Hand-over after the visit to the toy brand. They sell only online, to parents of children from eight up, and want a remote control toy robot: a two-legged humanoid, black and white with cream kit on its back, that a child steers and poses. They plan 50,000 a year. It is a middle-priced toy, so cost matters, but not before a good review.

**Moving.** On tables and hard floors it must look as if it walks, legs swinging and body upright, without toppling. It must also drive straight ahead, a metre within 12 seconds, and turn. Their infrared handset exists and isn't our job. A standing child must be able to steer from in front and from behind. The eyes light up and it makes short sounds.

**Posing by hand.** The head turns at least 40° each way, and the arms lift from hanging to 100° forward. A pose must hold with a 30 g accessory in each hand. One accessory needs a place on the body.

**Power.** 6 V from household AA cells, changed by the child without a tool. A cell put in backwards must do no harm.

**Parcel.** Arms down and feet together, it must fit a space 420 mm high, 300 mm wide and 150 mm deep, and weigh at most 1.3 kg with cells.

**Returns.** Most of theirs are broken legs and toys dead after a fall. With the body held, one foot must take a 60 N push or pull in any direction. The robot must survive a fall from a 700 mm table. A blocked drive must not get hot, and no wire may be within reach. It sells in Europe and the US, under EN 71, EN 62115 and ASTM F963.

Our own halls and regular suppliers cover plastics, metal casting, presswork, machining, textiles, electronics, painting, printing and packing, plus catalogue parts.

# The design

**What the child does to it**

The robot is planned at 1.12 kg, so 11 N stands on the floor, 5.5 N on each foot. The hardest load is 60 N at one foot with the body held. The hip is 182 mm above the sole, so a sideways pull puts 60 × 0.182 = 10.9 N m on it.

**Walking without falling**

1. *The feet stay on the floor.* The feet are 89 mm wide and stand 102 mm apart, so the inner edge of each is 6.5 mm from the robot's middle. Lifting a foot would leave the weight outside the other one. The body would have to lean at every step, with powered joints in both legs. Instead each foot has its own wheel drive. Driving the feet in turn makes strides, and driving both together makes it glide. Driving them against each other opens the legs to their stops and then turns the robot. Two motors do all of it.

2. *The hips are coupled.* With free hips both legs could lean the same way, and the body would sink forward or back over the feet. A bar, pivoted in the pelvis, joins a lever on each hip, so one leg goes back as far as the other goes forward. A potentiometer on the bar tells the controller where the legs are. Strides end at ±10° and stops stand at ±12°. At 10° one foot is 2 × 122 × sin 10° = 42 mm ahead of the other.

3. *The soles stay level.* With a stiff ankle, a 10° swing would lift one end of the 75 mm between wheels and toe roller by 13 mm. So a rod behind each leg, as long as the leg (122 mm), makes a parallelogram with it. The ankle needs no motor.

**Speed from a small motor**

4. A 23.8 mm brushed motor runs at 5,470 rpm under load, and the electronics leave 83 % of that. Three spur stages (10:40, 10:40, 10:42) give 67.2:1. On 30 mm wheels that is 5,470 × 0.83 / 67.2 × π × 30 / 60 = 106 mm/s. Two stages would need wheels of about 82 teeth. At module 0.5 that is a radius of 20.5 mm, and the axle is only 15 mm above the floor.

5. Rated push is 0.042 N m / 15 mm = 2.8 N a foot, and stall push is 0.154 / 0.015 = 10 N. That is nearly twice the weight on a foot, so the wheels slip before the motor stalls. A motor that is truly locked is cut off by the controller after half a second, or by its own 0.2 A resettable fuse.

**Legs that survive a pull**

6. *Hip.* A hollow 18 mm acetal stub turns in the pelvis. It passes through a seat in the thigh's inner half and ends in a D-shaped seat in the outer half. The middles of the seats are about 20 mm apart, and they share the sideways pull as a pair, 10.9 N m / 20 mm = 550 N each. A single seat would leave it to the screw. The motor's leads run through the stub.

7. *Coupling bar.* With one foot pushed and the other held, a ball of the bar takes 60 × 122 / 39 = 188 N. Halfway along its arm that gives 188 × 13 / 19.7 mm³ = 124 MPa, too much for acetal, so the bar is die-cast zinc.

8. *Cross shaft.* The worst pull is at the toe's tip, 84 mm from the ankle, with the leg 12° forward. It loads the rod, whose arm is then 25.6 mm, with 60 × 84 / 25.6 = 197 N. The rods hang on a 6 mm steel shaft, about 25 mm outside its support: 197 × 25 / 21.2 mm³ = 232 MPa. The wire's yield strength must be specified above that.

9. *Thigh, knee and shin are one link.* Their screws draw ribs of the outer shell onto the flat sides of the tongue inside it, so no play is left.

**Poses that hold**

10. Each shoulder has a 24-tooth acetal wheel under a steel leaf, which clicks every 15°. An arm of about 92 g with its accessory needs (0.092 × 0.08 + 0.03 × 0.135) × 9.81 = 0.11 N m. A tooth lifts the leaf only 0.5 mm, so a leaf that merely rested in its notch would hold less than 0.1 N m, too little for a level arm. Its seat therefore stands 1 mm nearer the wheel, of which play in the shoulder takes 0.15 mm. The leaf is 0.7 mm thick, 7.4 mm wide and free over 18 mm, which makes it about 20 N/mm stiff, and it presses with 0.85 × 20 = 17 N. The notch's flank lifts it about 10 mm per radian, so the click holds 17 × 10 = 170 N mm, or 0.17 N m. On a tooth the leaf is bent by up to 1.5 mm, to about 910 MPa, so its strip must be full-hard. That yields near 965 MPa, so the leaf's life in clicks has to be worked out.

11. Neck, elbows and wrists turn against rubber rings of 1.5 mm cord, squeezed by 0.25 to 0.35 mm. A plain tight fit would need no ring, but 0.1 mm of wear would free it.

**Cells, signals and leads**

12. Four AA cells lie behind one cover in the back. Cells in the feet would stand lower, but need two covers, beside the motors. A quarter-turn button opens the cover. Shoulders beside each plus contact, about 6 mm apart, let a cell's pip through but not its flat end, so a reversed cell only breaks the circuit. Other shoulders, 50.9 mm from the plus contact, stop a falling cell before it crushes the minus leaf. The longest cell is 50.5 mm.

13. One infrared receiver looks through the visor, up to 35° above level. A second looks back through the head's rear shell, whose black must be a dye that passes infrared; the model has only plain black ABS yet.

14. All leads run inside, through neck, waist and hip stubs. Plugs fit only their own sockets, except the two motors', which are alike.

15. A holster on the left of the back takes an accessory. The pod over the right shoulder is styling.

**How it is made**

- Shells: ABS, 1.8 mm walls, injection moulded. At 50,000 a year the moulds pay. Nearly all shells open in one pull; pelvis back, rods, hinge mount, cover and holster need slides. Edges of windows in the rims lean 3°, so that steel shuts on steel without rubbing.
- Gears, wheels, rollers, gearboxes, hip stubs and detent wheels: moulded acetal, because they slide or turn.
- Visor: moulded polycarbonate. Tyres: moulded TPE.
- Axles, shaft and pins: headed from steel wire, zinc-plated.
- Leaves and contacts: blanked from spring strip; the contacts are nickel-plated.
- Circuit boards: FR4, one in the chest and one in the head.
- Bought: motors, potentiometer, switch, speaker, plugs, rings, gear pins, screws.

**Order of assembly**

1. Motor, gears and axle into the gearbox; wheels on.
2. Gearbox, roller, pins and rod into the foot; close it.
3. Foot and leads into the open leg; close thigh, knee and shin; stub in last.
4. Hands, forearms, shoulders; then the head with its collar.
5. Legs and bar into the pelvis; close it; push the cross shaft through the rods.
6. Battery tray, cover, holster and pod onto the back; switch, board and leaves into the chest.
7. Pelvis, arms and head into the chest; plug in; close the back, which presses the arms down onto their leaves. For service the back lies beside the chest on its long battery leads.

**Check against the brief**

- Parcel: met, about 380 × 264 × 131 mm in 420 × 300 × 150.
- Mass: met, 1.12 kg by estimate, of 1.3 kg allowed.
- A metre in 12 s: met by calculation, 9.4 s gliding at 6 V. Striding takes about twice as long. Straightness, and the time on half-spent cells, are to be tested.
- Walking, turning, not toppling: to be tested. Under 2 mm of floor clearance means that a rug's edge stops it.
- Head 40°, arms 100°: met, 45° and 120°.
- Pose with 30 g: met at the shoulder by calculation, where a level arm needs 0.11 N m and the click holds 0.17 N m when new. Creep and wear may take 0.3 mm of the leaf's bend, no more; that and the rubber rings in elbows and wrists are to be tested. The fist has no hole or clip for an accessory in the model yet, and needs one.
- Place for an accessory: met for one that fits the holster's pocket, about 17 × 16 mm; the brand must give its size.
- Eyes and sounds: met, with two lamps behind the visor and a 27 mm speaker in the head.
- Steering from front and back: to be tested. A hand 1 m up is seen from about 0.9 m in front. Nothing looks sideways.
- 6 V, no tool, reversed cell: met, by 4 × 1.5 V, the quarter-turn button and the 6 mm shoulders.
- 60 N at a foot: to be tested, first at the thigh's D seat, which takes 60 × 0.122 = 7.3 N m over 8 mm of length. If it yields, it must be made longer.
- Fall from 700 mm: to be tested. The cover's hinge mount is the soft spot; an estimated 70 N from the cells lifts it 3 mm. The stress in its 4.7 mm ribs must be worked out first, and the ribs raised if they'd crack.
- Blocked drive: to be tested. There is no clutch, so the teeth must be reckoned for a child pushing the robot along.
- Wires out of reach: to be tested with a test finger. None shows, but under each foot gearbox and wheel stand 12 mm apart, and a child's finger would fit between them and reach the motor's leads. So a shelf moulded on the gearbox case fills the gap. It leaves 1 mm beside the wheel and at most 4.6 mm at the heel, and the thinnest test finger for toys is 5.6 mm thick.
- Safety standards: to be tested.
- Price: not costed. The 89 tapping screws are the price of shells that open for repair. Swapped motor plugs would reverse the steering, so the final test must catch them.

design.py (build123d, millimetres) builds the pieces and their assembly, and ends with product, the parts list, where each made piece names the folder of its shop programs. Part 1 of 4:

FILE: design.py
"""Remote-controlled toy humanoid: moulded shells, hand-posed head and arms, and a geared wheel drive in each foot. It faces +y."""
import math
from bisect import bisect
from collections import namedtuple
from functools import cache
from itertools import accumulate

from build123d import *


# ---------------------------------------------------------------- moulding rules
WALL = 1.8
DRAFT, PIN_DRAFT, COLUMN_DRAFT, SKIN_DRAFT = 1, 0.6, 0.8, 1.5
FIT, PLAY = 0.1, 0.3  # a side for locating, and between moving faces
SPIGOT, SEAT, BOSS_WALL, PILOT_DEPTH = 1, 2.8, 1.2, 10  # screw joints, from the parting
RIB, PIN_LEAD = 1.2, 0.3
CORNER, ROOT = WALL / 2, 0.5  # inside radii between walls, and at the roots of ribs
WINDOW_DRAFT = 3  # on the edges of a window in the rim, where steel shuts on steel
NIP, DRAW = 0.04, 0.3  # a clamping rib's bite, and the gap left at its screw's boss so that the screw pulls on the rib
# A screw's place is (x, y), or (x, y, reach) where its column reaches so far past the parting to a shorter boss
Screw = namedtuple("Screw", "d head height well boss pilot clear")
LARGE = Screw(2.6, 4.9, 2.16, 5.4, 5.4, 2.0, 2.8)  # pan-head tapping screws
SMALL = Screw(2.2, 4.2, 1.83, 4.7, 4.6, 1.7, 2.4)
SCREWS = {"Large screw": (LARGE, 8), "Small screw": (SMALL, 8), "Long screw": (SMALL, 13), "Short screw": (SMALL, 6.5), "Pod screw": (LARGE, 12)}

# ---------------------------------------------------------------- pose and ranges, degrees
STRIDE, STRIDE_END, HIP_SWING = 6.5, 10, 12  # as it stands, where the controller ends a stride, and at the stops
HEAD_TURN, NECK_SWING, NECK_TILT = -24, 45, 15
SHOULDER_POSE, SHOULDER_RANGE = {"Left": -22.5, "Right": 7.5}, (-30, 120)
ELBOW_POSE, ELBOW_RANGE = {"Left": 20, "Right": 0}, (0, 60)
WRIST_POSE, WRIST_SWING = {"Left": 25, "Right": -15}, 90
COVER_SWING, LATCH_POSE, LATCH_SWING = 180, 45, 90
SIDES = {"Left": -1, "Right": 1}

# ---------------------------------------------------------------- skeleton
LEG_X, LEG, ANKLE_Z = 51, 122, 60
HIP_Z = ANKLE_Z + LEG * math.cos(math.radians(STRIDE))
HIP_TO_SHOULDER, SHOULDER_TO_NECK = 107, 28
ROD_AT = (-29, 13.5)  # the rod's pivots, behind and above hip and ankle
ELBOW_AT, ELBOW_TILT = (102, -22), 12
WRIST_AT = (3.5, -83)  # from the elbow

# ---------------------------------------------------------------- friction swivels
RING_CORD, RING_GROOVE, JOURNAL_PLAY = 1.5, 2, 0.15
SWIVEL_GAP, ELBOW_GAP, LATCH_GAP = 1.25, 1.15, 1.2  # the rings are squeezed 17, 23 and 20 %
SWIVEL_RING, ELBOW_RING, LATCH_RING = 18, 8, 5  # O-ring bores
SWIVEL_BORE, ELBOW_BORE = SWIVEL_RING + 2 * SWIVEL_GAP, ELBOW_RING + 2 * ELBOW_GAP
SWIVEL_LENGTH, SWIVEL_FLANGE, SWIVEL_HOLLOW, SWIVEL_LUG, SWIVEL_LUG_WIDTH = 4, 12.5, 14.5, 16, 4

# ---------------------------------------------------------------- torso, about the shoulder axis
CHEST = [(40, -51.5, 8), (64.7, -35.5, 29), (61.5, 28, 5)]
BACK_DEPTH, BACK_INSETS = 34, (21, 21, 7, 11)
CHEST_ROWS = [(0, 0, 0, 0, 0), (10, 1, 1, 0.5, 0.1), (22, 6.2, 6.2, 2, 0.5), (33, 16, 16, 5, 1.4), (41, 29, 29, 11, 4.5), (45, 41, 41, 20, 12), (46, 48, 48, 26, 20)]
CHEST_DEPTH = CHEST_ROWS[-1][0]
WAIST_HALF, WAIST_DEPTH, WAIST_EDGE, WAIST_BOTTOM = 43, 32, 13, -55
TORSO_SCREWS = [(39.3, 20, 16), (-39.3, 20, 16), (26, -47, 12), (-26, -47, 12)]
COLLAR_D, COLLAR_BOTTOM, COLLAR_LUG = 44, -4.6, (2, 10, -11, -6)
COLLAR_RIB_X, COLLAR_LUG_X = 24.2, 28
NECK_STOP = (7, 10.5, -5.3, 0, 10.8)  # a rib under the collar's plate: its back, front, bottom and top, and its end from the parting
COLLAR_SCREWS, COLLAR_SKIRT, COLLAR_PEG = [(13.5, -13)], -17.3, ((-15, 3.6), 2, 3)  # the peg's place, diameter and length
SHOULDER_NECK, SHOULDER_RIB_X, DETENT_RIB_X = 25, 57.5, 43.4
DETENT_R, DETENT_TEETH, DETENT_DEPTH, DETENT_WIDTH, DETENT_HUB, DETENT_SQUARE = 16, 24, 0.5, 7.8, 23, 14
DETENT_X, DETENT_LUG_R, DETENT_LUG_ARC, DETENT_LUG_WIDTH, DETENT_STOP = 55.1, 21, 30, 2.2, (17.4, 20.4)
DETENT_LUG_AT = 45  # degrees from a flat of the square
LEAF_T, LEAF_WIDTH, LEAF_BEND, LEAF_X = 0.7, 7.4, 2.8, 48.9
LEAF_PRELOAD = 1  # how far the wheel's notch bends the leaf, which is drawn free
LEAF_RUNS, LEAF_HOLE, LEAF_SEAT = [7, (6, LEAF_BEND), 12.8, (39, LEAF_BEND), 1, (-90, LEAF_BEND), 1.5], 3, (4.8, 6.8)
MAIN_BOARD, MAIN_BOARD_AT, MAIN_BOARD_DEPTH, BOARD_T = (64, 44), (0, -12), 20, 1.6
MAIN_BOARD_HOLES = [(x * 28, y * 18) for x in (-1, 1) for y in (-1, 1)]
# JST connectors: a socket's ends from its outer pins and its sides from the pin row, and its height over the board, bare and with its plug
Series = namedtuple("Series", "name pitch end sides height mated amps socket plug")
PH = Series("PH", 2, 1.95, (-2.8, 1.7), 6, 8, 2, "PH-K", "PHR")
XH = Series("XH", 2.5, 2.45, (-3.4, 2.35), 7, 9.8, 3, "XH-A", "XHP")
ZH = Series("ZH", 1.5, 1.5, (-2.2, 1.3), 4.5, 5.6, 1, "ZR", "ZHR")
# place, series and ways: a lead fits only its own socket, but for the two motors', whose pins are alike
MAIN_SOCKETS = {"battery": (-19.5, 17.5, XH, 2), "eyes": (-2, 17, PH, 4), "speaker": (9, 17, ZH, 2), "switch": (18.5, 17.5, XH, 3),
                "Left": (-15, -17, PH, 2), "hip": (0, -17, PH, 3), "Right": (15, -17, PH, 2)}
PLUG_FLOOR, LEAD_D, EYE_PADS_AT = 1.2, 1, (0, -7.5)  # the leads are 26 AWG
LEAD_GRIP, LEAD_SPACING = 0.9, 1.1  # a slot in the parting pinches the leads that lie side by side in it
SWITCH_AT, SWITCH_DEPTH, SWITCH_HOLES, SWITCH_TRAVEL = (0, -10), 39, 15, 3

# ---------------------------------------------------------------- battery bay and backpack, about the shoulder axis
CELL_D, CELL_LENGTH, CELL_PITCH = 14.3, 50.3, 14.9  # IEC LR6 (AA)
BAY_Y, BAY_LENGTH, BAY_RIM, CELL_DEPTH, BAY_END, BAY_FRAME = -9.5, 54, 30, 12.2, 3, 2
BAY_HALF = 2 * CELL_PITCH + 0.3
RIBBON_WIDTH, RIBBON_T, RIBBON_Y, RIBBON_TAIL = 8, 0.2, 7, 26
BAY_FLOOR = CELL_DEPTH + CELL_D / 2 + RIBBON_T
CELL_XS = [(k - 1.5) * CELL_PITCH for k in range(4)]
BAY_SCREWS = [(x * 34.2, BAY_Y + y * 15) for x in (-1, 1) for y in (-1, 1)]
CONTACT_T, CONTACT_WIDTH, CONTACT_BEND, CONTACT_TAB, CONTACT_HOLE = 0.3, 5, 1.2, 7, 1.4
GUARD_GAP, GUARD_STAND = 6.2, 0.7  # shoulders beside and before each plus contact: an AA cell's pip, 5.5 x 1, passes them and its flat end doesn't
CELL_ROOM = 50.9  # from a plus contact to the shoulders beside the minus leaf, which stop a cell before the leaf takes a set; an AA cell is 49.2 to 50.5 long
MOUNT_T, HINGE_AT, HINGE_R, HINGE_PIN, HINGE_HALF = 1.5, (24, 38.2), 2.7, (2, 20), 23
MOUNT_RIB, MOUNT_RIB_CREST, MOUNT_RIB_NOTCH = 4.7, 9, 1  # a rib's height over the frame, and its run at that height either side of the upper screw; the top of its notch in the cover, from the hinge pin
COVER_HALF, COVER_TOP, COVER_BOTTOM = 36.5, 21, -43
COVER_FACE = [(30, 6), (-8, 13.5), (-50, 7)]  # height, and depth from the hinge pin
COVER_YOKE, COVER_PANEL, COVER_PLAQUE, COVER_BRIDGE = [(13.5, 4.5, 2.5), (20.5, 13, 2.5)], (11.5, -3.5), (-7.5, 7.5, -27, -9, 1), 7.5
PLAQUE_RIM, LATCH_ARC, COVER_PIP = 1.3, (12.5, 64), (37.3, 11.5, 3)  # the arc's radius and angle; the pip's place and diameter
FLUTE_X, FLUTE_HALF, FLUTE_TOP, FLUTE_DEPTH = 24.5, 3.2, -18, 3.5
LATCH_Y, LATCH_WING, LATCH_LIP = -44.5, (17, 9), 40
LATCH_KEY, LATCH_KEY_ARC, LATCH_SEAT = (5.2, 7.2), 36, 29.5
HOLSTER = [(-63, 1), (-42, -11), (-42, 32), (-63, 32)]
HOLSTER_DEPTH, HOLSTER_SCREW = 19, (-39.7, 11.5)
HOLSTER_PEG, HOLSTER_BOSS, HOLSTER_BOSS_END = (-40.5, -9), (-50, 16), BACK_DEPTH - 5
POD_X, POD_HALF, POD_BOTTOM, POD_TOP, POD_PARTING, POD_DEPTH, POD_HOOD = 52, 10, 1, 51, 36, 20, 28
POD_RIDGES = [(7.5, 4.5, 2, 1.3), (4.5, 13.5, 6.5, 0.5), (7.5, 18, 15.5, 1.3)]  # half width, ends from the top, rise
POD_SIDE_RIBS, POD_SIDE_PANEL = [(31, 17), (45, 10)], (31.5, 44, 22)  # height and depth; bottom, top and depth
POD_SCREWS, POD_TOP_SCREW = [(POD_X, 7), (POD_X, 18)], [(POD_X, 40)]

# ---------------------------------------------------------------- head, along the neck axis
NECK_R, NECK_BASE = 21.3, 2
SKULL = [(18.5, 8, 4), (27.5, 30, 36), (21, 52, 20), (9.5, 63.6, 9), (0, 61.3, 10)]
SKULL_DEPTH, FACE_DEPTH = 35, 23
EAR = [(20, 24), (27.7, 24), (27.6, 30), (26.9, 30.4, 0.4), (26.7, 36), (25.9, 36.4, 0.4), (24.9, 42.5), (20, 44)]
CHEEK, CHEEK_KNOB = [(19.6, 10.5, 1), (24.5, 10.5, 3), (26.6, 25, 1), (20.5, 25, 1)], ((24.2, 11.6), 7.4, (3, 8))  # the knob's place, diameter, and depth behind and before the seam
JAW, JAW_SLOTS = (-21.5, 21.5, 9.3, 25, 6.8), range(-8, 9, 4)
HEAD_SCREWS = [(11, 52), (-11, 52), (13, 9.7), (-13, 9.7)]
SPEAKER_D, SPEAKER_AT, SPEAKER_DEPTH, SPEAKER_RIM = 27, (0, 32), 19.5, 2.5
SPEAKER_SCREWS = [(x * (SPEAKER_D / 2 + 2.4), SPEAKER_AT[1]) for x in (-1, 1)]
SPEAKER_HOLES = [(4, 5), (8, 7), (11.3, 5)]  # radius and count
VISOR, VISOR_DEPTH, VISOR_R = (-14, 14, 33, 46, 4), 13.5, 45
EYE_BOARD, EYE_BOARD_AT, EYE_BOARD_DEPTH, EYE_SCREWS = (32, 24), (0, 33), 6.5, [(11, 27.5), (-11, 27.5)]
EYE_TONGUE, RECEIVER_YS = (6, 55.5), (35.5, 51)  # the board's tongue, half width and top; heights of the front and the rear receiver

# ---------------------------------------------------------------- right arm: shoulder about its axis, forearm about the elbow, hand about the wrist
SHOULDER = [(65.3, -31, 4), (81, -28, 25), (113, 5, 28), (113, 30, 19), (88, 40, 24), (65.3, 27, 5)]
SHOULDER_DEPTH, SHOULDER_CAP = 28, (79, 5)
UPPER_ARM = [(-24.5, -11, 9), (19.7, -11, 6), (19.7, 10, 20), (11, 38, 6), (-24.5, 38, 6)]  # about the elbow
UPPER_ARM_ROWS = [(0, 0, 0, 0, 0), (6, 0.4, 0.4, 1.8, 0.3), (9, 1, 1, 4.7, 1), (11.5, 2.4, 2.4, 9, 2), (15, 6, 6, 17, 4), (17.3, 11, 11, 25, 7), (18, 16, 16, 31, 10)]
FORK_HALF, FORK_WALL = 11.4, 3
ELBOW_LUG, ELBOW_HEEL = (4, 15, 4.4), (2, 11)  # half width, reach and thickness; half width and reach
SHOULDER_SCREWS = [(75, 20, 8), (101, 20, 5), (82, -21.5), (115, -9.5)]
KNUCKLE_R = 11
FOREARM = [(15.5, -14), (26.5, -46), (18.5, WRIST_AT[1])]  # radius and height of top, belly and cuff
FOREARM_CAP = (WRIST_AT[0], -33)
FOREARM_SCREWS = {"Left": [(14, -22), (-8, -25), (-7, -63, 5), (13, -71, 3)], "Right": [(14, -22), (-14, -62)]}
PALM = [(-13, -0.4, 7), (18.5, -0.4, 7), (19, -24, 30), (12, -46, 10), (-13, -44, 10)]
PALM_DEPTH, FINGERS = 19, [(-21, -2, -41, -23, 11.5), (-19, -2, -42, -25, 14.5), (-16.8, -2, -43, -27, 17.4)]  # each finger's sides, bottom, top and depth
THUMB_DEPTH, THUMB_JOINT = 10, (-22.5, 1.2, 0.5)  # the crease's height, width and depth
THUMB = [(-2, -2, 6.5), (-19, -2, 9), (-29.7, -21, 14), (-25.5, -47.5, 6.5), (-11, -44.5, 6.5), (-2, -24, 6.5)]
HAND_SCREWS = {"Left": [(8, -25, 3), (-20, -14)], "Right": [(-2, -14, 3), (9, -33, 3)]}

# ---------------------------------------------------------------- pelvis, about the hip axis
PELVIS = [(0, -13.4, 4), (6, -15, 8), (19, -15, 5), (22, 4, 14), (59, 34, 13), (49, HIP_TO_SHOULDER + WAIST_BOTTOM - 0.2, 10)]
PELVIS_ROWS = [(0, 0, 0, 0, 0), (14, 0.5, 0.5, 0.1, 0.1), (25, 2.2, 2.2, 1.2, 0.5), (33, 5.5, 5.5, 6, 2.2), (38.5, 12, 12, 17, 7), (41, 24, 24, 31, 15)]
PELVIS_SCREWS = [(0, 28.5, 20), (0, -7.3, 8), (34, 45, 13), (-34, 45, 13)]
TONGUE_HALF, TONGUE_TOP, TONGUE_DEPTH, TONGUE_LEAD_X = 33, 67.5, 8.3, 13
STUB_D, STUB_BORE, STUB_START, STUB_END, STUB_FLANGE, STUB_FLANGE_X = 18, 14.3, 6, 59.5, 11, (8.1, 11.1)
STUB_FLAT, STUB_SCREWS, STUB_POCKET, STUB_SEAT = -0.5, [(0, 4)], ((4.2, 3), 3.8), 12  # the D end's flat, its screw and its cores; where the thigh's seat begins
LEVER_HALF, LEVER_CRANK, LEVER_TOP, FORK_X, HIP_STOP_X = 9, (10.5, 31.5), 41.5, (23.3, 27.1), (24, 26.2)
BAR_Y, BAR_ARM, BAR_BALL, BAR_PIVOT, BAR_HUB, BAR_BLADE = 39, 26, 6, 5, 2.8, ((2.3, 5), (1.8, 2))  # the blade's half thickness and half depth, at hub and ball
BAR_RATIO, BAR_BOX, BAR_LIFT = 1.54, 8.2, 7  # degrees of the bar to one of a hip; half width of its bearing ribs; its way down into the forks
SENSOR, SENSOR_Y, SENSOR_SHAFT, SENSOR_ROTOR = (12, 4, 12.6), 52.2, (4, 3.5), 7  # potentiometer for a 4 mm D shaft
ROD_D, ROD_HEAD_D, ROD_HEAD, ROD_EYE, PIVOT_D = 11, 12, (-7, 12), 10, 4  # the head's ends, from the rod's middle
CROSS_D, CROSS_HEAD, CROSS_RECESS, CROSS_SCREW = 6, (8, 2.6), 3.6, (4, 8)

# ---------------------------------------------------------------- right leg, about the hip axis: forward and up
THIGH = [(-16.5, -46, 5), (19, -46, 5), (21, 25, 17), (-16.5, 25, 17)]
THIGH_ROWS = {"inner": [(0, 0, 0, 0, 0), (6, 0.1, 0.1, 0.1, 3.5), (18, 0.6, 0.6, 1.5, 15), (23.3, 2.5, 2.5, 10, 22), (25, 7, 7, 16, 29)],
              "outer": [(0, 0, 0, 0, 0), (5, 0.3, 0.3, 0.1, 1), (10, 1.2, 1.2, 0.4, 6), (13.3, 3, 3, 1.5, 18), (15.5, 8, 8, 6, 42)]}
THIGH_SCREWS = [(-7, -17), (11, -17)]
THIGH_TONGUE, THIGH_TONGUE_TOP = {"inner": 16, "outer": 10}, -25  # its flat-sided end inside the knee
KNEE = [(-45.5, -62.5, 2), (-15, -62.5, 2), (-13, -83, 4), (19.5, -83, 4), (25.5, -50, 30), (27, -17, 8), (-4, -13, 20), (-35, -28, 2)]
KNEE_DEPTH, KNEE_NARROW, KNEE_RIM, WELL_FRONT = {"inner": 29, "outer": 21}, {"inner": 23, "outer": 18.5}, 8, -17.5
KNEE_SCREWS, CLAMP_REACH = [(-7, -31), (10.5, -37)], 6
CALF = [(-56, -80, 4), (32, -80, 4), (32, -65, 10), (-52, -60, 4)]
CALF_ROWS = {"inner": [(0, 0, 0, 0, 0), (15, 0.8, 0.5, 0, 0.3), (24, 2, 3, 0.1, 1.5), (28, 3, 18, 0.2, 3.5), (32, 5, 42, 0.6, 7), (34.4, 9, 56, 2.5, 11), (35, 13, 61, 5, 14)],
             "outer": [(0, 0, 0, 0, 0), (15, 0.8, 0.5, 0, 0), (24, 2, 3, 0.1, 0.2), (28, 3, 18, 0.2, 1), (32, 5, 42, 0.6, 4), (34.4, 9, 56, 2.5, 10), (35, 13, 61, 5, 14)]}
SHIN, SHIN_DEPTH = [(-53, -113, 7), (-15, -116, 20), (30, -115, 7), (26, -72, 7), (-50, -69, 7)], 32
KNEE_CAP, ANKLE_CAP = ((4, -64.5), 24, 30.5), ((0, -LEG), 28, 35.5)  # centre, diameter and height
SHIN_SCREWS = [(-4, -75, 11), (13, -75, 11), (-43.8, -94, 12), (20.2, -104, 12)]
ANKLE_RIB_X = 4
LEAD_HOLE, THIGH_LEAD, KNEE_LEAD, FOOT_LEAD = 5, 2, 5, -8  # where the motor's leads pass
ANKLE_PIN, ROD_PIN, ANKLE_COLLAR = 65, 45, (6, 2)  # lengths, and the collar that keeps the ankle pin in the foot

# ---------------------------------------------------------------- foot, from the floor under the ankle
FOOT = [(-65, 2, 7), (66, 2, 7), (62, 28, 16), (18, 44, 20), (-53, 48, 5)]
FOOT_ROWS = [(0, 0, 0, 0, 0), (16, 0.5, 1, 0, 0), (28, 2.5, 4, 0.1, 1), (34, 5.5, 9, 0.3, 8), (40, 13, 19, 1, 19), (43.7, 26, 34, 3.5, 29), (44.5, 38, 48, 7, 33)]
TOWER, TOWER_DEPTH = [(-53.5, 40, 3), (15, 38, 3), (11, 69, 8), (-22, 82, 6), (-37.5, 82, 6), (-39, 60, 20)], 26.5
FOOT_SCREWS = [(-36, 48, 7), (4, 47, 7), (27, 29, 14), (55, 17, 10)]
WHEEL_D, WHEEL_Y, WHEEL_X, WHEEL_WIDTH, RIM_D, TYRE_RIBS, TYRE_STRETCH = 30, -34, 15.5, 8, 25, 24, 0.5
AXLE_D, AXLE_JOURNAL, AXLE_SEAT, AXLE_COLLAR, WHEEL_BORE = 3, 3.5, 4, (5.2, 0.8), 6.5  # ends, bearings, the gear's seat and its stop; depth of a wheel's blind bore
ROLLER_D, ROLLER_Y, ROLLER_WIDTH, ROLLER_PIN = 16, 41, 12, (3, 70)
MODULE, SHIFT, BACKLASH, PINION_TEETH, GEAR_TEETH, FINAL_TEETH = 0.5, 0.35, 0.1, 10, 40, 42
MESH_ANGLES, GEAR_WIDTH, PINION_WIDTH, GEAR_PIN = (30, 7, -22), 2.8, 3.6, (2, 16)
CASE = [(-47.3, 1.8, 12.6), (-27, 1.8, 8), (-19, 4.8, 8), (12.5, 4.8, 5), (12.5, 36.2, 5), (-47.3, 35.4, 5)]
CASE_X, CASE_DEPTH, CASE_SCREWS, CASE_EARS = 4.5, 7.9, [(-42.6, 30.8), (-15.3, 8.8), (7.9, 31.6)], [(-24, 41.5, 4), (18.5, 14, 17)]  # an ear's place, and the height of its cup
CASE_WALL = 1.6  # round its sides
CASE_SHELF = (1.2, 1, -21, 9)  # its inset from the case's sides, the gap it leaves to the wheel, its front end, and the top of its rear end
EAR_WEB = (7, 3.8)  # length and half width
GEAR_PIN_FOOT, GEAR_PIN_ROOM, TIP_ROOM = 7, 0.6, 0.6  # from the parting to where the pins stand; room for the longest pin; room round the teeth
GEAR_XS = (7, 3.8, 0.6, 0)  # the near faces of final gear, second gear, first gear and pinion
MOTOR_D, MOTOR_LENGTH, MOTOR_BOSS, MOTOR_SHAFT, MOTOR_HOLES = 23.8, 26.9, (6.15, 1.7), (2, 8.6), 11.5  # 260-size motor
MOTOR_PILOT, MOTOR_SCREW, MOTOR_SCREW_HEAD = 2.3, (2.6, 4), (4.5, 1.7)  # the holes in the can's thin sheet are plain, and the screws form their thread in them
MOTOR_RPM, MOTOR_RATED, MOTOR_STALL, GEAR_YIELD = 5470, 0.00097, 0.0047, 0.65  # torques in N m
SPEED_SHARE, STALL_SHARE = 0.83, 0.75  # what diode, bridge, shunt and fuse leave of the motor's speed and stall torque


# ---------------------------------------------------------------- modelling tools
# A moulding is drawn with its parting in XY and its pull along Z. An outline is a list of corners (x, y) or (x, y, radius).


def corners(outline):
    """Each corner's point, radius, and the directions that enter and leave it; and the sense in which the outline runs."""
    points = [Vector(*c[:2]) for c in outline]
    ways = [(b - a).normalized() for a, b in zip(points, points[1:] + points[:1])]
    sense = math.copysign(1, sum(a.cross(b).Z for a, b in zip(points, points[1:] + points[:1])))
    return [(p, c[2] if len(c) > 2 else 0, ways[k - 1], ways[k]) for k, (p, c) in enumerate(zip(points, outline))], sense


def grown(outline, by):
    """The outline moved outward."""
    found, sense = corners(outline)
    out = []
    for point, radius, a, b in found:
        point += Vector(a.Y + b.Y, -a.X - b.X) * (sense * by / (1 + a.dot(b)))
        out.append((point.X, point.Y, radius and max(radius + by * sense * math.copysign(1, a.cross(b).Z), 0.7)))
    return out


def wire(outline):
    edges, runs = [], []
    for point, radius, a, b in corners(outline)[0]:
        lead = radius * math.tan(math.acos(a.dot(b)) / 2)
        runs.append((point - a * lead, point + b * lead, a))
    for (start, end, way), (after, _, _) in zip(runs, runs[1:] + runs[:1]):
        if (end - start).length > 1e-6:
            edges.append(Edge.make_tangent_arc(start, way, end))
        if (after - end).length > 1e-6:
            edges.append(Edge.make_line(end, after))
    return Wire(edges)


def rect(x0, x1, y0, y1, radius=0):
    return [(x0, y0, radius), (x1, y0, radius), (x1, y1, radius), (x0, y1, radius)]


def both_sides(half):
    """A symmetric outline from its right half."""
    return [*half, *[(-c[0], *c[1:]) for c in half[::-1] if c[0]]]


def polar(radius, angle, about=(0, 0)):
    return about[0] + radius * math.cos(math.radians(angle)), about[1] + radius * math.sin(math.radians(angle))


def block(outline, z0, z1, draft=DRAFT, edge=0):
    """The outline at z0, extruded to z1. It narrows by the draft (a negative one widens it); edge rounds the far end."""
    if draft < 0:
        return block(grown(outline, abs(z1 - z0) * math.tan(math.radians(-draft))), z1, z0, -draft)
    face = Face(wire(outline[::int(corners(outline)[1])]))
    way = (0, 0, abs(z1 - z0))
    solid = Solid.extrude_taper(face, way, draft) if draft else Solid.extrude(face, way)
    if edge:
        solid = solid.fillet(edge, solid.faces().sort_by(Axis.Z)[-1].edges())
    return Pos(0, 0, z0) * (solid if z1 > z0 else solid.mirror(Plane.XY))


def turned(profile, axis=Axis.Z, arc=360):
    """A profile of (radius, height) revolved about the axis."""
    return Plane(axis.position, z_dir=axis.direction).location * Solid.revolve(Plane.XZ * Face(wire(profile)), arc, Axis.Z)


def post(at, d, z0, z1, draft=PIN_DRAFT, edge=0):
    """A round block, d across at z0."""
    far = d / 2 - abs(z1 - z0) * math.tan(math.radians(draft))
    return Pos(*at) * turned([(0, z0), (d / 2, z0), (far, z1, edge), (0, z1)])


def half_turned(profile, at=(0, 0), angle=90, sunk=0):
    """The upper half of a profile of (radius, length) revolved about a line in the parting; a core's reaches just under it."""
    whole = Solid.revolve(Face(wire([(c[1], c[0], *c[2:]) for c in profile])).rotate(Axis.X, -sunk), 180 + 2 * sunk, Axis.X)
    return Location((*at, 0), angle) * whole


def bore(d, start, end, at=(0, 0), angle=90):
    """The half of a bore that lies in the parting."""
    return half_turned(rect(0, d / 2, start, end), at, angle, 15)


def evenly(rows, count):
    """Rows at even steps, on curves that pass through the given ones and never overshoot them."""
    steps = [math.hypot(b[0] - a[0], math.dist(a[1:], b[1:]) / 2) for a, b in zip(rows, rows[1:])]
    rates = [[(v - u) / h for u, v in zip(a, b)] for a, b, h in zip(rows, rows[1:], steps)]
    slopes = [rates[0], *([2 * p * q / (p + q) if p * q > 0 else 0 for p, q in zip(a, b)] for a, b in zip(rates, rates[1:])), [0, *rates[-1][1:]]]
    out = []
    for i in range(count):
        s, k = i * sum(steps) / (count - 1), 0
        while k < len(steps) - 1 and s > steps[k]:
            s, k = s - steps[k], k + 1
        t, h = s / steps[k], steps[k]
        out.append([(1 + 2 * t) * (1 - t) ** 2 * a + t * (1 - t) ** 2 * h * p + t * t * (3 - 2 * t) * b + t * t * (t - 1) * h * q
                    for a, b, p, q in zip(rows[k], rows[k + 1], slopes[k], slopes[k + 1])])
    return out


def faired(rows, count, degree=70):
    """Rows on one smooth curve that follows the given ones, closer together at its ends."""
    poles = evenly(rows, degree + 1)
    spots = [(1 - math.cos(math.pi * k / (count - 1)) + k / (count - 1)) / 3 for k in range(count)]
    return [[sum(math.comb(degree, i) * t ** i * (1 - t) ** (degree - i) * v for i, v in enumerate(column)) for column in zip(*poles)] for t in spots]


def rounded(height, insets, fullness=2):
    """Rows of a crown that comes in by insets (left, right, bottom, top). Fullness 2 is an ellipse, 4 a cushion."""
    turns = [math.radians(a) for a in (0, 5, 15, 30, 45, 60, 75, 85, 90)]
    return [(height * math.sin(t) ** (2 / fullness), *(i * (1 - abs(math.cos(t)) ** (2 / fullness)) for i in insets)) for t in turns]


def pillow(outline, rows, wall=0, spots=44, levels=13):
    """A sculpted half, lofted from its outline in the parting through rows (height, insets left, right, bottom, top), with draft added.
    With a wall: the room inside it."""
    size, height = wire(outline).bounding_box(), rows[-1][0]
    table = [(z, *(i + z * math.tan(math.radians(SKIN_DRAFT)) for i in insets)) for z, *insets in evenly(rows, 200)]
    if wall:
        inner = lambda z, k: max(row[k] + math.sqrt(max(wall ** 2 - (row[0] - z) ** 2, 0)) for row in table if abs(row[0] - z) <= wall + 1e-6)
        heights = [row[0] * (height - wall + 0.5) / height - 0.5 for row in (*table[:190:10], table[-1])]
        table = [(z, *(inner(z, k) for k in range(1, 5))) for z in heights]
    rim = wire(grown(outline[::int(corners(outline)[1])], -wall))
    fine, own = rim.positions([k / 360 for k in range(360)]), rim.bounding_box()
    ways = [b - a for a, b in zip(fine, fine[1:] + fine[:1])]
    run = [0, *accumulate(1 + 0.7 * ways[k - 1].get_angle(ways[k]) for k in range(360))]
    picks = sorted({bisect(run, run[-1] * k / spots) - 1 for k in range(spots)})
    shares = [((fine[k].X - own.min.X) / own.size.X, (fine[k].Y - own.min.Y) / own.size.Y) for k in picks]
    sections = [[(size.min.X + left + a * (size.size.X - left - right), size.min.Y + low + b * (size.size.Y - low - high), z) for a, b in shares]
                for z, left, right, low, high in faired(table, levels)]
    marks, wires = [*picks, 360], []
    cuts = [len(picks) * k // 4 for k in range(5)]
    for points in sections:
        whole = Edge.make_spline(points, periodic=True, parameters=marks).geom_adaptor()
        wires.append(Wire([Edge.make_spline([*points, points[0]][a:b + 1], [Vector(whole.DN(marks[k], 1)) for k in (a, b)], parameters=marks[a:b + 1], scale=False)
                           for a, b in zip(cuts, cuts[1:])]))
    return Solid.make_loft(wires)


def room(outline, height, edge=0, wall=WALL, draft=DRAFT):
    """The room inside block(outline, 0, height); none of its corners is sharp."""
    least = CORNER + PLAY + widening(height, draft) / 2
    return block([(x, y, max(r, least)) for x, y, r in grown(outline, 0.02 - wall)], -1, height - wall, draft, max(edge - wall, CORNER))


def rib(x0, x1, y0, y1, start=0, end=60):
    """A rib whose free edge lies at start; it thickens toward the wall."""
    return block(rect(x0, x1, y0, y1), start - 2 * (start == 0), end, -PIN_DRAFT)


def notch(outline, depth, edge=0):
    """An opening in the rim, open to the parting."""
    return block(outline, -1, depth, DRAFT, edge)


def rim_window(outline, depth, edge=0):
    """A notch with leaning edges; it has that outline at its far end."""
    return block(grown(outline, widening(depth + 1, WINDOW_DRAFT) / 2), -1, depth, WINDOW_DRAFT, edge)


def over_parting(edges):
    return [edge for edge in edges if edge.bounding_box().max.Z > 0.1]


def eased(hollow, cuts, radius=ROOT):
    """The hollow less the cuts, with a fillet where it meets them."""
    left = Part(Compound((hollow - cuts).solids()).wrapped)
    return left.fillet(radius, over_parting(new_edges(hollow, *cuts, combined=left)))


def tube(at, outer, inner, start, end=60, deep=60):
    """A cored boss whose free end lies at start."""
    return post(at, outer, start, end, -DRAFT) - post(at, inner, start - 1, min(start + deep, end + 1), DRAFT)


def across(profile, x0, x1):
    """A profile of (y, z) extruded along X."""
    return Solid.extrude(Plane.YZ.offset(x0) * Face(wire(profile)), (x1 - x0, 0, 0))


def above(line, drop=0):
    """All that lies over a line of (y, z), lowered by drop."""
    return across([*[(c[0], c[1] - drop, *c[2:]) for c in line], (line[-1][0], 90), (line[0][0], 90)], -150, 150)


def reaches(places):
    return [(place[:2], place[2] if len(place) > 2 else 0) for place in places]


def widening(length, draft=PIN_DRAFT):
    """What a draughted pin or hole gains in diameter."""
    return 2 * length * math.tan(math.radians(draft))


def wells(places, screw):
    """Cuts into the outside of the half that takes the screw heads."""
    return [post(at, screw.well, SEAT - reach, 70, -PIN_DRAFT) for at, reach in reaches(places)]


def columns(places, screw):
    """The walls round those wells."""
    return [post(at, screw.well + 2 * BOSS_WALL, -1 - reach, 70, -COLUMN_DRAFT) for at, reach in reaches(places)]


def column_ends(places, screw):
    """What of them stands over the parting."""
    return [post(at, screw.well + 2 * BOSS_WALL, -reach, 0.5, -COLUMN_DRAFT) for at, reach in reaches(places) if reach]


def sockets(places, screw, gap=0):
    """In each column's end a recess with a lead-in for the other half's spigot, and the clearance hole."""
    r = screw.boss / 2 + FIT
    profile = [(0, -0.4), (r + 0.4, -0.4), (r, 0.4), (r, SPIGOT + gap), (screw.clear / 2, SPIGOT + gap), (screw.clear / 2, SEAT + 0.5), (0, SEAT + 0.5)]
    return [Pos(*at, -reach) * turned(profile) for at, reach in reaches(places)]


def spigots(places, screw):
    """The ends of the bosses that stand over the parting."""
    r = screw.boss / 2
    return [Pos(*at) * turned([(0, 0.5), (r, 0.5), (r, 0.3 - SPIGOT), (r - 0.3, -SPIGOT), (0, -SPIGOT)]) for at, reach in reaches(places) if not reach]


def bosses(places, screw, start=-2):
    return [post(at, screw.boss + 0.1 * (not reach), reach - SPIGOT if reach else start, 70, -PIN_DRAFT) for at, reach in reaches(places)]


def pilots(places, screw, start=-SPIGOT, depth=PILOT_DEPTH):
    return [post(at, screw.pilot + 0.08, start - 0.5, start + depth) for at in places]


def cored_pilots(places, screw, hollow, start=-SPIGOT):
    """Pilots that core their bosses right down to the wall round that hollow."""
    ceiling = lambda at: max(point.Z for point, _ in hollow.find_intersection_points(Axis((*at, 0), (0, 0, 1))))
    return [post(at, screw.pilot + 0.08, start + reach - 0.5, min(ceiling(polar(screw.pilot / 2, turn, at)) for turn in range(0, 360, 90)))
            for at, reach in reaches(places)]


def keyholes(places, screw, head_side, depth):
    """Holes in a wall at that depth, by which the columns or bosses of an enclosing shell locate this one."""
    def girth(reach):
        if head_side or reach > depth:
            return screw.well + 2 * BOSS_WALL + widening(reach + 1 + (depth if head_side else WALL - depth), COLUMN_DRAFT)
        return screw.boss + (widening(depth - reach + SPIGOT) if reach else 0.1 + widening(depth + 2))
    return [post(at, girth(reach) + 2 * FIT, depth / 2, depth + 2, 0) for at, reach in reaches(places)]


def clamps(places, depth):
    """Crossed ribs round each screw, which it draws onto the flat side of a tongue at that depth."""
    return [rib(x - a, x + a, y - b, y + b, depth - NIP) for x, y, *_ in places for a, b in ((CLAMP_REACH, RIB / 2), (RIB / 2, CLAMP_REACH - 1))]


def lead_grip(x, y0, y1, count):
    """Half of a slot in the parting. The leads are laid in with their plugs on, and the other half pinches them."""
    half = count * LEAD_SPACING / 2 + FIT
    return notch(rect(x - half, x + half, y0, y1), LEAD_GRIP / 2)


def swivel(at, angle, lug):
    """Half of a journal that starts at a shoulder: a groove for the friction ring, a flange behind the bearing, and on one half the lug that ends its turn."""
    r, root, end = SWIVEL_BORE / 2 - JOURNAL_PLAY, SWIVEL_RING / 2, SWIVEL_LENGTH + 2 * PLAY
    groove, face = ((end - RING_GROOVE) / 2, (end + RING_GROOVE) / 2), end + 2.2
    journal = half_turned([(0, -3), (r, -3), (r, groove[0] - 0.08), (root, groove[0]), (root, groove[1]), (r, groove[1] + 0.08), (r, end - 0.08),
                           (SWIVEL_FLANGE, end + 0.08), (SWIVEL_FLANGE, face), (0, face + 0.5)], at, angle)
    if lug:
        journal += Location((*at, 0), angle) * block(rect(end + 0.15, face, -SWIVEL_LUG_WIDTH / 2, SWIVEL_LUG_WIDTH / 2), SWIVEL_HOLLOW / 2 + 1, SWIVEL_LUG, PIN_DRAFT)
    return journal


def moulding(outside, inside, *side_cores):
    """The piece: what its cavity leaves, less what its core and side cores take."""
    with BuildPart() as piece:
        add(outside)
        for hollow in (inside, *side_cores):
            if hollow:
                add(hollow, mode=Mode.SUBTRACT)
    return piece.part


def mirrored(forms):
    return [form and mirror(form, Plane.YZ) for form in forms]


def revolved(*profile):
    with BuildPart() as part:
        with BuildSketch(Plane.XZ):
            Polygon(*profile, align=None)
        revolve(axis=Axis.Z)
    return part.part


def wire_pin(d, length):
    with BuildPart() as pin:
        Cylinder(d / 2, length)
        chamfer(pin.edges().filter_by(GeomType.CIRCLE), PIN_LEAD)
    return pin.part


def pin_profile(start, steps):
    """Of a headed pin, from steps (diameter, where it ends), with a lead-in at both ends."""
    side = [(d / 2, z) for (d, end), (_, begin) in zip(steps, [(0, start), *steps]) for z in (begin, end)]
    (first, _), (last, end) = side[0], side[-1]
    return [(0, start), (first - PIN_LEAD, start), (first, start + PIN_LEAD), *side[1:-1], (last, end - PIN_LEAD), (last - PIN_LEAD, end), (0, end)]


def strip_path(runs, thickness):
    """Along a bent strip of straight lengths and (angle, inside radius): the point of its underside and its heading after each."""
    path = [(Vector(), 0)]
    for run in runs:
        point, heading = path[-1]
        if isinstance(run, tuple):
            centre = point + Vector(polar(run[1] + thickness if run[0] > 0 else -run[1], heading + 90))
            path.append((centre + (point - centre).rotate(Axis.Z, run[0]), heading + run[0]))
        else:
            path.append((point + Vector(polar(run, heading)), heading))
    return path


def strip_section(runs, thickness):
    """The strip seen from its edge, in XZ."""
    path, edges = strip_path(runs, thickness), []
    for lift in (0, thickness):
        points = [p + Vector(polar(lift, h + 90)) for p, h in path]
        edges += [Edge.make_tangent_arc(a, polar(1, h), b) if isinstance(run, tuple) else Edge.make_line(a, b)
                  for run, a, b, (_, h) in zip(runs, points, points[1:], path)]
    edges += [Edge.make_line(p, p + Vector(polar(thickness, h + 90))) for p, h in (path[0], path[-1])]
    return Plane.XZ * Face(Wire.combine(edges)[0])


def gear_face(teeth, shift):
    """Involute teeth of 20 degrees, the first along +X."""
    pressure, pitch = math.radians(20), MODULE * teeth / 2
    base, tip, root = pitch * math.cos(pressure), pitch + MODULE * (min(1, 1.2 - shift) + shift), pitch - MODULE * (1.25 - shift)
    involute = lambda r: math.tan(a := math.acos(min(base / r, 1))) - a
    thickness = MODULE * (math.pi / 2 + 2 * shift * math.tan(pressure)) - BACKLASH / 2
    half = lambda r: math.degrees(thickness / 2 / pitch + involute(pitch) - involute(r))
    radii, edges = (root, (max(root, base) + tip) / 2, tip), []
    for k in range(teeth):
        up, down = ([polar(r, k * 360 / teeth + way * half(r)) for r in radii] for way in (-1, 1))
        edges += [Edge.make_three_point_arc(*up), Edge.make_line(up[2], down[2]), Edge.make_three_point_arc(*down[::-1]),
                  Edge.make_line(down[0], polar(root, (k + 1) * 360 / teeth - half(root)))]
    return Face(Wire(edges))


# ---------------------------------------------------------------- torso
# A shell's forms are its outside and the hollow within. The two halves of a shell are drawn on one outline, and one of them is mirrored.
LEAF_PATH = strip_path(LEAF_RUNS, LEAF_T)
LEAF_NOSE = LEAF_PATH[5][0] + Vector(polar(-LEAF_BEND, LEAF_PATH[5][1] + 90))
LEAF_DEPTH = DETENT_R - DETENT_DEPTH + LEAF_NOSE.Y + LEAF_BEND + LEAF_T - LEAF_PRELOAD
LEAF_SCREWS = [(x * LEAF_X, LEAF_NOSE.X - LEAF_HOLE) for x in (-1, 1)]
MAIN_BOARD_SCREWS = [(MAIN_BOARD_AT[0] + x, MAIN_BOARD_AT[1] + y) for x, y in MAIN_BOARD_HOLES]
SWITCH_SCREWS = [(SWITCH_AT[0] + x * SWITCH_HOLES / 2, SWITCH_AT[1]) for x in (-1, 1)]


def waist(wall=0):
    outline = rect(-WAIST_HALF, WAIST_HALF, -80, -22, WAIST_EDGE + 1)
    whole = room(outline, WAIST_DEPTH, WAIST_EDGE) if wall else block(outline, 0, WAIST_DEPTH, edge=WAIST_EDGE)
    step = (whole & block(rect(-60, 60, WAIST_BOTTOM + wall, -32), -2 * bool(wall), 40, PIN_DRAFT)).solid()
    return step.fillet(CORNER, over_parting(step.faces().sort_by(Axis.Y)[0].edges())) if wall else step


def shoulder_ribs():
    """Each arm's outer bearing is the side wall, with ribs on it for the arm's flange."""
    reach = SHOULDER_NECK / 2 + PLAY + RIB / 2
    return [rib(*sorted((x * SHOULDER_RIB_X, x * 70)), y - RIB / 2, y + RIB / 2) for x in (-1, 1) for y in (-reach, 0, reach)]


def detent_ribs():
    """Its inner bearing is a rib further in."""
    return [block(rect(*sorted((x * DETENT_RIB_X, x * (DETENT_RIB_X + RIB))), -14.5, 14.5, ROOT), -2, 60, -PIN_DRAFT) for x in (-1, 1)]


def torso_bores():
    """In the rim, for the arms and the collar, by the angle at which they leave it."""
    return {**{angle: bore(SHOULDER_NECK + PLAY, 56, 70, angle=angle) for angle in (0, 180)}, 90: bore(COLLAR_D + 2 * FIT, 22.5, 35)}


def tongue_slot():
    return rim_window(rect(-TONGUE_HALF - 0.15, TONGUE_HALF + 0.15, -60, -52), TONGUE_DEPTH + PLAY)


def torso_openings():
    """Those bores, the bores of the arms' inner bearings, and the slot for the pelvis' tongue."""
    return [*torso_bores().values(), *[bore(DETENT_HUB + PLAY, 41, 47, angle=angle) for angle in (0, 180)], tongue_slot()]


@cache
def torso_back_forms():
    rows, latch = rounded(BACK_DEPTH, BACK_INSETS, 3), (0, LATCH_Y)
    window = rect(-BAY_HALF, BAY_HALF, BAY_Y - BAY_LENGTH / 2, BAY_Y + BAY_LENGTH / 2, 1)
    frame = block(grown(window, BAY_FRAME), BAY_RIM, BACK_DEPTH + 1, -DRAFT)  # closes the bay, and holds the contacts down in their notches
    with BuildPart() as outside:
        add(pillow(both_sides(CHEST), rows))
        add([waist(), post(latch, 18, BACK_DEPTH - 2.4, BACK_DEPTH + 0.2), *[post(at, 8.4, 25, BACK_DEPTH) for at in (*POD_SCREWS, HOLSTER_BOSS)], *column_ends(TORSO_SCREWS, LARGE)])
        add([*wells(TORSO_SCREWS, LARGE), post(HOLSTER_BOSS, SMALL.boss + PLAY, HOLSTER_BOSS_END, 40, -PIN_DRAFT)], mode=Mode.SUBTRACT)
    with BuildPart() as inside:
        add(eased(pillow(both_sides(CHEST), rows, WALL) + waist(WALL), [frame, *detent_ribs(), *columns(TORSO_SCREWS, LARGE)]))
        add([*shoulder_ribs(), *bosses([HOLSTER_SCREW], SMALL, 26), post(HOLSTER_BOSS, SMALL.boss + 3, HOLSTER_BOSS_END - WALL, 40, -PIN_DRAFT),
             post(latch, 8, LATCH_SEAT, 40, -DRAFT), *[post(at, SMALL.boss + 0.8, BAY_RIM, 40, -DRAFT) for at in BAY_SCREWS]], mode=Mode.SUBTRACT)
        # battery window, and the holes for mount, holster, pod and latch
        key_slot = turned(rect(LATCH_KEY[0] - PLAY, LATCH_KEY[1] + PLAY, 28, 40), arc=LATCH_SWING + LATCH_KEY_ARC)
        add([*torso_openings(), *sockets(TORSO_SCREWS, LARGE),
             block(window, BAY_RIM - 1, BACK_DEPTH + 1),
             *[post(at, SMALL.clear, 26, 40, 0) for at in (*BAY_SCREWS, HOLSTER_BOSS)], *pilots([HOLSTER_SCREW], SMALL, 26), post(HOLSTER_PEG, 3 + 2 * FIT, 28, 40, 0),
             *[post(at, LARGE.well + 0.2, 20, BACK_DEPTH - WALL) + post(at, LARGE.clear, 28, 40, 0) for at in POD_SCREWS],
             post(latch, LATCH_RING + PLAY, 28, 40), Location((*latch, 0), 270 - LATCH_KEY_ARC / 2) * key_slot])
    return outside.part, inside.part


@cache
def torso_front_forms():
    with BuildPart() as outside:
        add(pillow(both_sides(CHEST), CHEST_ROWS))
        add([waist(), post(SWITCH_AT, 28, CHEST_DEPTH - 1.5, CHEST_DEPTH + 0.8, 10)])  # chest badge
    with BuildPart() as inside:
        # stops for the arms, seats for the leaves, ribs for the collar, and bosses for leaves, board and switch
        stops = [rib(*sorted((x * (DETENT_X - 2), x * 70)), *sorted(y * v for v in DETENT_STOP)) for x in (-1, 1) for y in (-1, 1)]
        collar_ribs = [rib(x * COLLAR_RIB_X - RIB / 2, x * COLLAR_RIB_X + RIB / 2, 13.5, 30) for x in (-1, 1)]
        seats = [rib(*sorted((x * (LEAF_X - LEAF_WIDTH / 2), x * 70)), *[LEAF_NOSE.X - v for v in LEAF_SEAT[::-1]], LEAF_DEPTH) for x in (-1, 1)]
        hollow = pillow(both_sides(CHEST), CHEST_ROWS, WALL) + waist(WALL)
        cores = [*cored_pilots(TORSO_SCREWS, LARGE, hollow), *cored_pilots(MAIN_BOARD_SCREWS, LARGE, hollow, MAIN_BOARD_DEPTH + BOARD_T)]
        add(eased(hollow, [*collar_ribs, *detent_ribs(), *stops, *bosses(TORSO_SCREWS, LARGE), *bosses(MAIN_BOARD_SCREWS, LARGE, MAIN_BOARD_DEPTH + BOARD_T),
                           *bosses(SWITCH_SCREWS, SMALL, SWITCH_DEPTH)]))
        add([*shoulder_ribs(), *seats, *bosses(LEAF_SCREWS, SMALL, LEAF_DEPTH)], mode=Mode.SUBTRACT)
        lug = rect(-COLLAR_LUG_X - 1, COLLAR_LUG_X + 1, SHOULDER_TO_NECK + COLLAR_LUG[2] - 0.25, SHOULDER_TO_NECK + COLLAR_LUG[3] + 0.25)
        add([*torso_openings(), notch(lug, COLLAR_LUG[1] + FIT), *cores, *pilots(LEAF_SCREWS, SMALL, LEAF_DEPTH, 6.4), *pilots(SWITCH_SCREWS, SMALL, SWITCH_DEPTH, 6.5),
             block(rect(SWITCH_AT[0] - 3.6, SWITCH_AT[0] + 3.6, SWITCH_AT[1] - 2, SWITCH_AT[1] + 2), SWITCH_DEPTH + 3, CHEST_DEPTH + 2)])
    return outside.part, inside.part


def make_torso_back():
    return moulding(*torso_back_forms())


def make_torso_front():
    return mirror(moulding(*torso_front_forms()), Plane.YZ)

@cache
def collar_forms(heads):
    """Half of the neck's bearing, split down the spine. Its plate leans forward with the neck. A peg and a screw join the halves."""
    r, top, lean, (peg_at, peg_d, peg) = COLLAR_D / 2, NECK_BASE - PLAY, 90 - NECK_TILT, COLLAR_PEG
    plate = lambda level, sunk=0: half_turned([(0, level + 0.6), (30, level - 1), (30, -30), (0, -30)], angle=lean, sunk=sunk)
    with BuildPart() as outside:
        add(half_turned([(0, COLLAR_SKIRT - 1), (r, COLLAR_SKIRT - 1), (r, 12), (0, 12)]))
        add(plate(top), mode=Mode.INTERSECT)
        add(block([(-30, COLLAR_BOTTOM), (-8.5, COLLAR_BOTTOM), (1.5, -13), (5, -13), (9, COLLAR_SKIRT), (30, COLLAR_SKIRT), (30, 20), (-30, 20)], 0, 30), mode=Mode.INTERSECT)
        add(block(rect(*COLLAR_LUG), 17, COLLAR_LUG_X, PIN_DRAFT))  # keys it in the chest
        if heads:
            add(wells(COLLAR_SCREWS, SMALL), mode=Mode.SUBTRACT)
        else:
            add([*spigots(COLLAR_SCREWS, SMALL), post(peg_at, peg_d, 0, -peg, edge=0.5)])
    with BuildPart() as inside:
        add(bore(2 * (r - WALL), COLLAR_SKIRT - 4, 10))
        add(half_turned([(0, top - SWIVEL_LENGTH + 0.4), (30, top - SWIVEL_LENGTH - 0.6), (30, -30), (0, -30)], angle=lean, sunk=15), mode=Mode.INTERSECT)
        holes = [*sockets(COLLAR_SCREWS, SMALL), post(peg_at, peg_d + 2 * FIT, -0.5, peg + 1)] if heads else cored_pilots(COLLAR_SCREWS, SMALL, inside.part)
        add((columns if heads else bosses)(COLLAR_SCREWS, SMALL), mode=Mode.SUBTRACT)
        flank = Rot(0, -NECK_SWING, 0) * block(rect(0, 30, -10, 5), -10, SWIVEL_LUG_WIDTH / 2 - 0.05, 0)
        add(Rot(0, 0, -NECK_TILT) * (rib(*NECK_STOP) - flank), mode=Mode.SUBTRACT)  # the neck's stop, slanted so that the lug lands flat on it
        add([*holes, bore(SWIVEL_BORE, -5, 5, angle=lean), block(rect(COLLAR_LUG[0] + 1.6, COLLAR_LUG[1] - 1.6, COLLAR_LUG[2] + 1.3, COLLAR_LUG[3] - 1.6), -1, COLLAR_LUG_X - WALL, PIN_DRAFT)])
    return outside.part, inside.part


def make_collar_right():
    return moulding(*collar_forms(False))


def make_collar_left():
    return mirror(moulding(*collar_forms(True)), Plane.YZ)


def make_detent_wheel():
    """Toothed wheel on the shoulder's square."""
    nose, end = LEAF_BEND + LEAF_T + 0.1, DETENT_LUG_WIDTH + DETENT_WIDTH
    with BuildPart() as wheel:
        add(post((0, 0), 2 * DETENT_R + 0.6, 0, DETENT_LUG_WIDTH))
        with BuildSketch(Plane.XY.offset(DETENT_LUG_WIDTH)):
            Circle(DETENT_R)
            with PolarLocations(DETENT_R - DETENT_DEPTH + nose, DETENT_TEETH, 180 / DETENT_TEETH):
                Circle(nose, mode=Mode.SUBTRACT)
        extrude(amount=DETENT_WIDTH, taper=PIN_DRAFT)
        add(Rot(0, 0, DETENT_LUG_AT - DETENT_LUG_ARC / 2) * turned(rect(DETENT_R - 2, DETENT_LUG_R, 0, DETENT_LUG_WIDTH), arc=DETENT_LUG_ARC))
        add(turned([(DETENT_HUB / 2 + 0.15, WALL), (DETENT_R - 2.5, WALL), (DETENT_R - 2.3, end), (DETENT_HUB / 2, end)]), mode=Mode.SUBTRACT)
        add(post((0, 0), DETENT_HUB, end, end + RIB + 0.8, edge=0.4))
        add(block(rect(*[k * (DETENT_SQUARE / 2 + FIT) for k in (-1, 1, -1, 1)]), 0, end + 3, -PIN_DRAFT), mode=Mode.SUBTRACT)
    return wheel.part


def make_detent_leaf():
    with BuildPart() as leaf:
        extrude(strip_section(LEAF_RUNS, LEAF_T), LEAF_WIDTH / 2, both=True)
        with Locations((LEAF_HOLE, 0, LEAF_T)):
            Hole(SMALL.clear / 2, LEAF_T)
    return leaf.part


def circuit_board(outline, holes, hole_d):
    with BuildPart() as board:
        with BuildSketch():
            add(Face(wire(outline)))
            with Locations(*holes):
                Circle(hole_d / 2, mode=Mode.SUBTRACT)
        extrude(amount=BOARD_T)
    return board.part


MAIN_BOARD_OUTLINE = rect(-MAIN_BOARD[0] / 2, MAIN_BOARD[0] / 2, -MAIN_BOARD[1] / 2, MAIN_BOARD[1] / 2, 2)


def make_main_board():
    """Regulator, controller, the twin motor bridge with its fuses and clamp, and the speaker's driver."""
    return circuit_board(MAIN_BOARD_OUTLINE, MAIN_BOARD_HOLES, LARGE.clear)


# ---------------------------------------------------------------- battery bay and backpack
CONTACT_LEAN, CONTACT_OPEN, CONTACT_GRIP, CONTACT_FLAT = 14, 2, 0.15, 13
CONTACT_CLIP = [CONTACT_TAB, (90, CONTACT_BEND), 0.3, (90 - CONTACT_OPEN, CONTACT_BEND)]
CONTACT_SEAT = CONTACT_BEND + CONTACT_T  # depth of its notch
CELL_SHIFT = (BAY_LENGTH - CELL_LENGTH) / 2 - CONTACT_T + CONTACT_GRIP - CELL_DEPTH * math.tan(math.radians(CONTACT_OPEN))  # toward its plus contact
CONTACT_CREST = CONTACT_T + BAY_END - CONTACT_GRIP + (BAY_LENGTH - CELL_LENGTH) / 2 + CELL_SHIFT
CONTACT_ROOT = [*CONTACT_CLIP, 1, (CONTACT_OPEN - CONTACT_LEAN, CONTACT_BEND)]
CONTACT_LEAF = (CONTACT_CREST - strip_path([*CONTACT_ROOT, (CONTACT_LEAN, CONTACT_BEND)], CONTACT_T)[-1][0].Y) / math.sin(math.radians(CONTACT_LEAN))
SPRING_RUNS, FLAT_RUNS = [*CONTACT_ROOT, CONTACT_LEAF, (2 * CONTACT_LEAN, CONTACT_BEND), 1.5], [*CONTACT_CLIP, CONTACT_FLAT]  # for a cell's minus and plus end
CONTACT_BRIDGE, CONTACT_HOLE_X = 4.5, 2.2
PLUS_ENDS = [(x, (-1) ** k) for k, x in enumerate(CELL_XS)]  # 1: the cell's plus end is at the top


@cache
def battery_tray_forms():
    """Parted at its rim. Four cells lie between ribs, on a ribbon that lifts them out. The contacts clip into notches of the end walls,
    and shoulders keep a reversed cell off its plus contact. Those beside a minus leaf keep a cell from crushing it, and end at its axis so that it swings in.."""
    floor, half, notch_half = BAY_FLOOR, BAY_LENGTH / 2, CONTACT_WIDTH / 2 + 0.15
    ears, guard = [(x, y - BAY_Y) for x, y in BAY_SCREWS], half - CONTACT_GRIP - GUARD_STAND
    stop = CELL_ROOM - CELL_LENGTH / 2 - CELL_SHIFT
    with BuildPart() as outside:
        add(block(rect(-BAY_HALF - WALL, BAY_HALF + WALL, -half - BAY_END, half + BAY_END, 3.2), 0, floor + WALL, edge=CORNER + WALL))
        add([post(at, SMALL.boss + 0.8, 0, 8.5) for at in ears])
    with BuildPart() as inside:
        spans = (-20, RIBBON_Y - RIBBON_WIDTH / 2 - 1.5), (RIBBON_Y + RIBBON_WIDTH / 2 + 1.5, 20)
        ribs = [block(rect(x - 0.7, x + 0.7, *span), floor - 4, floor + 1, -8) for x in (-CELL_PITCH, 0, CELL_PITCH) for span in spans]
        add(eased(notch(rect(-BAY_HALF, BAY_HALF, -half - 0.02, half + 0.02, 1.4), floor, CORNER), ribs))
        add([block(rect(*sorted(way * v - x for v in (GUARD_GAP / 2 + 0.2, GUARD_GAP / 2 + 0.2 + RIB)), *sorted((end * face, end * (half + 1)))), top, floor + 1, -DRAFT)
             for x, plus in PLUS_ENDS for end, face, top in ((plus, guard, -2), (-plus, stop, CELL_DEPTH)) for way in (-1, 1)], mode=Mode.SUBTRACT)
        add([notch(rect(x - notch_half, x + notch_half, *sorted((end * (half - 1), end * (half + BAY_END + 1)))), CONTACT_SEAT) for x in CELL_XS for end in (-1, 1)])
        add(pilots(ears, SMALL, 0))
    return outside.part, inside.part


def make_battery_tray():
    return moulding(*battery_tray_forms())


END_FINGERS, PLUS_FINGERS = [(0, SPRING_RUNS)], [(0, FLAT_RUNS)]
BRIDGE_FINGERS, UPPER_BRIDGE_FINGERS = ([(-way * CELL_PITCH / 2, SPRING_RUNS), (way * CELL_PITCH / 2, FLAT_RUNS)] for way in (1, -1))


def contact(fingers):
    with BuildPart() as piece:
        extrude([Pos(0, y) * strip_section(runs, CONTACT_T) for y, runs in fingers], CONTACT_WIDTH / 2, both=True)
        if len(fingers) > 1:
            Box(CONTACT_BRIDGE, CELL_PITCH, CONTACT_T, align=(Align.MIN, Align.CENTER, Align.MIN))
        with Locations((CONTACT_HOLE_X, 0, CONTACT_T)):
            Hole(CONTACT_HOLE / 2, CONTACT_T)
    return piece.part


def make_end_contact():
    return contact(END_FINGERS)


def make_plus_contact():
    return contact(PLUS_FINGERS)


def make_bridge_contact():
    return contact(BRIDGE_FINGERS)


def make_upper_bridge_contact():
    return contact(UPPER_BRIDGE_FINGERS)


@cache
def hinge_mount_forms():
    """A frame on the back with the two outer knuckles. The open cover lies on its top edge; pressed further, it meets the head while its hinge still springs back.
    Under the cover, a rib along each leg carries a pull on the knuckle to the screws."""
    y, z = HINGE_AT[0], HINGE_AT[1] - BACK_DEPTH
    knuckle = rect(y - HINGE_R, y + HINGE_R, -HINGE_R - 1, z + HINGE_R, HINGE_R - 0.1)
    top, bottom, edge, gap = BAY_Y + BAY_LENGTH / 2 + 0.2, BAY_SCREWS[0][1] - 5, 2 * y - COVER_TOP, COVER_BRIDGE + 0.5
    frame = both_sides([(BAY_HALF, top, 1), (BAY_HALF, bottom, 1.5), (COVER_HALF + 0.1, bottom, 1.5), (COVER_HALF + 0.1, edge, 1.5), (gap, edge, 0.8), (gap, y - 0.5, 0.8)])
    (_, lower), (_, upper), crest = *BAY_SCREWS[:2], MOUNT_T + MOUNT_RIB
    ridge = [(bottom, MOUNT_T), (upper - MOUNT_RIB_CREST, crest), (upper + MOUNT_RIB_CREST, crest), (COVER_TOP, z), (edge, z)]
    with BuildPart() as outside:
        add(block(frame, 0, MOUNT_T))
        add([block(rect(*sorted((x * BAY_HALF, x * (BAY_HALF + WALL))), lower, y), 0, crest + 1) - above(ridge) for x in (-1, 1)])
        fillet(outside.edges().filter_by(Axis.Y).filter_by(lambda e: abs(e.center().Z - MOUNT_T) < 0.01 and abs(abs(e.center().X) - BAY_HALF - WALL) < FIT), ROOT)
        add([post(at, SMALL.head + PLAY, MOUNT_T, MOUNT_T + 2 * ROOT, -DRAFT) for at in BAY_SCREWS], mode=Mode.SUBTRACT)  # flat seats for the screws' heads
        add([across(knuckle, -40, 40) & block(rect(*sorted((x * HINGE_HALF, x * (COVER_HALF - 0.3))), 0, 40), 0, 12) for x in (-1, 1)])
    with BuildPart() as inside:
        add([post(at, SMALL.clear, -1, 4, 0) for at in BAY_SCREWS])
    pins = [turned(rect(0, HINGE_PIN[0] / 2 - 0.015, HINGE_HALF - 0.5, 80), Axis((0, y, z), (x, 0, 0))) for x in (1, -1)]
    return outside.part, inside.part, *pins


def make_hinge_mount():
    return moulding(*hinge_mount_forms())
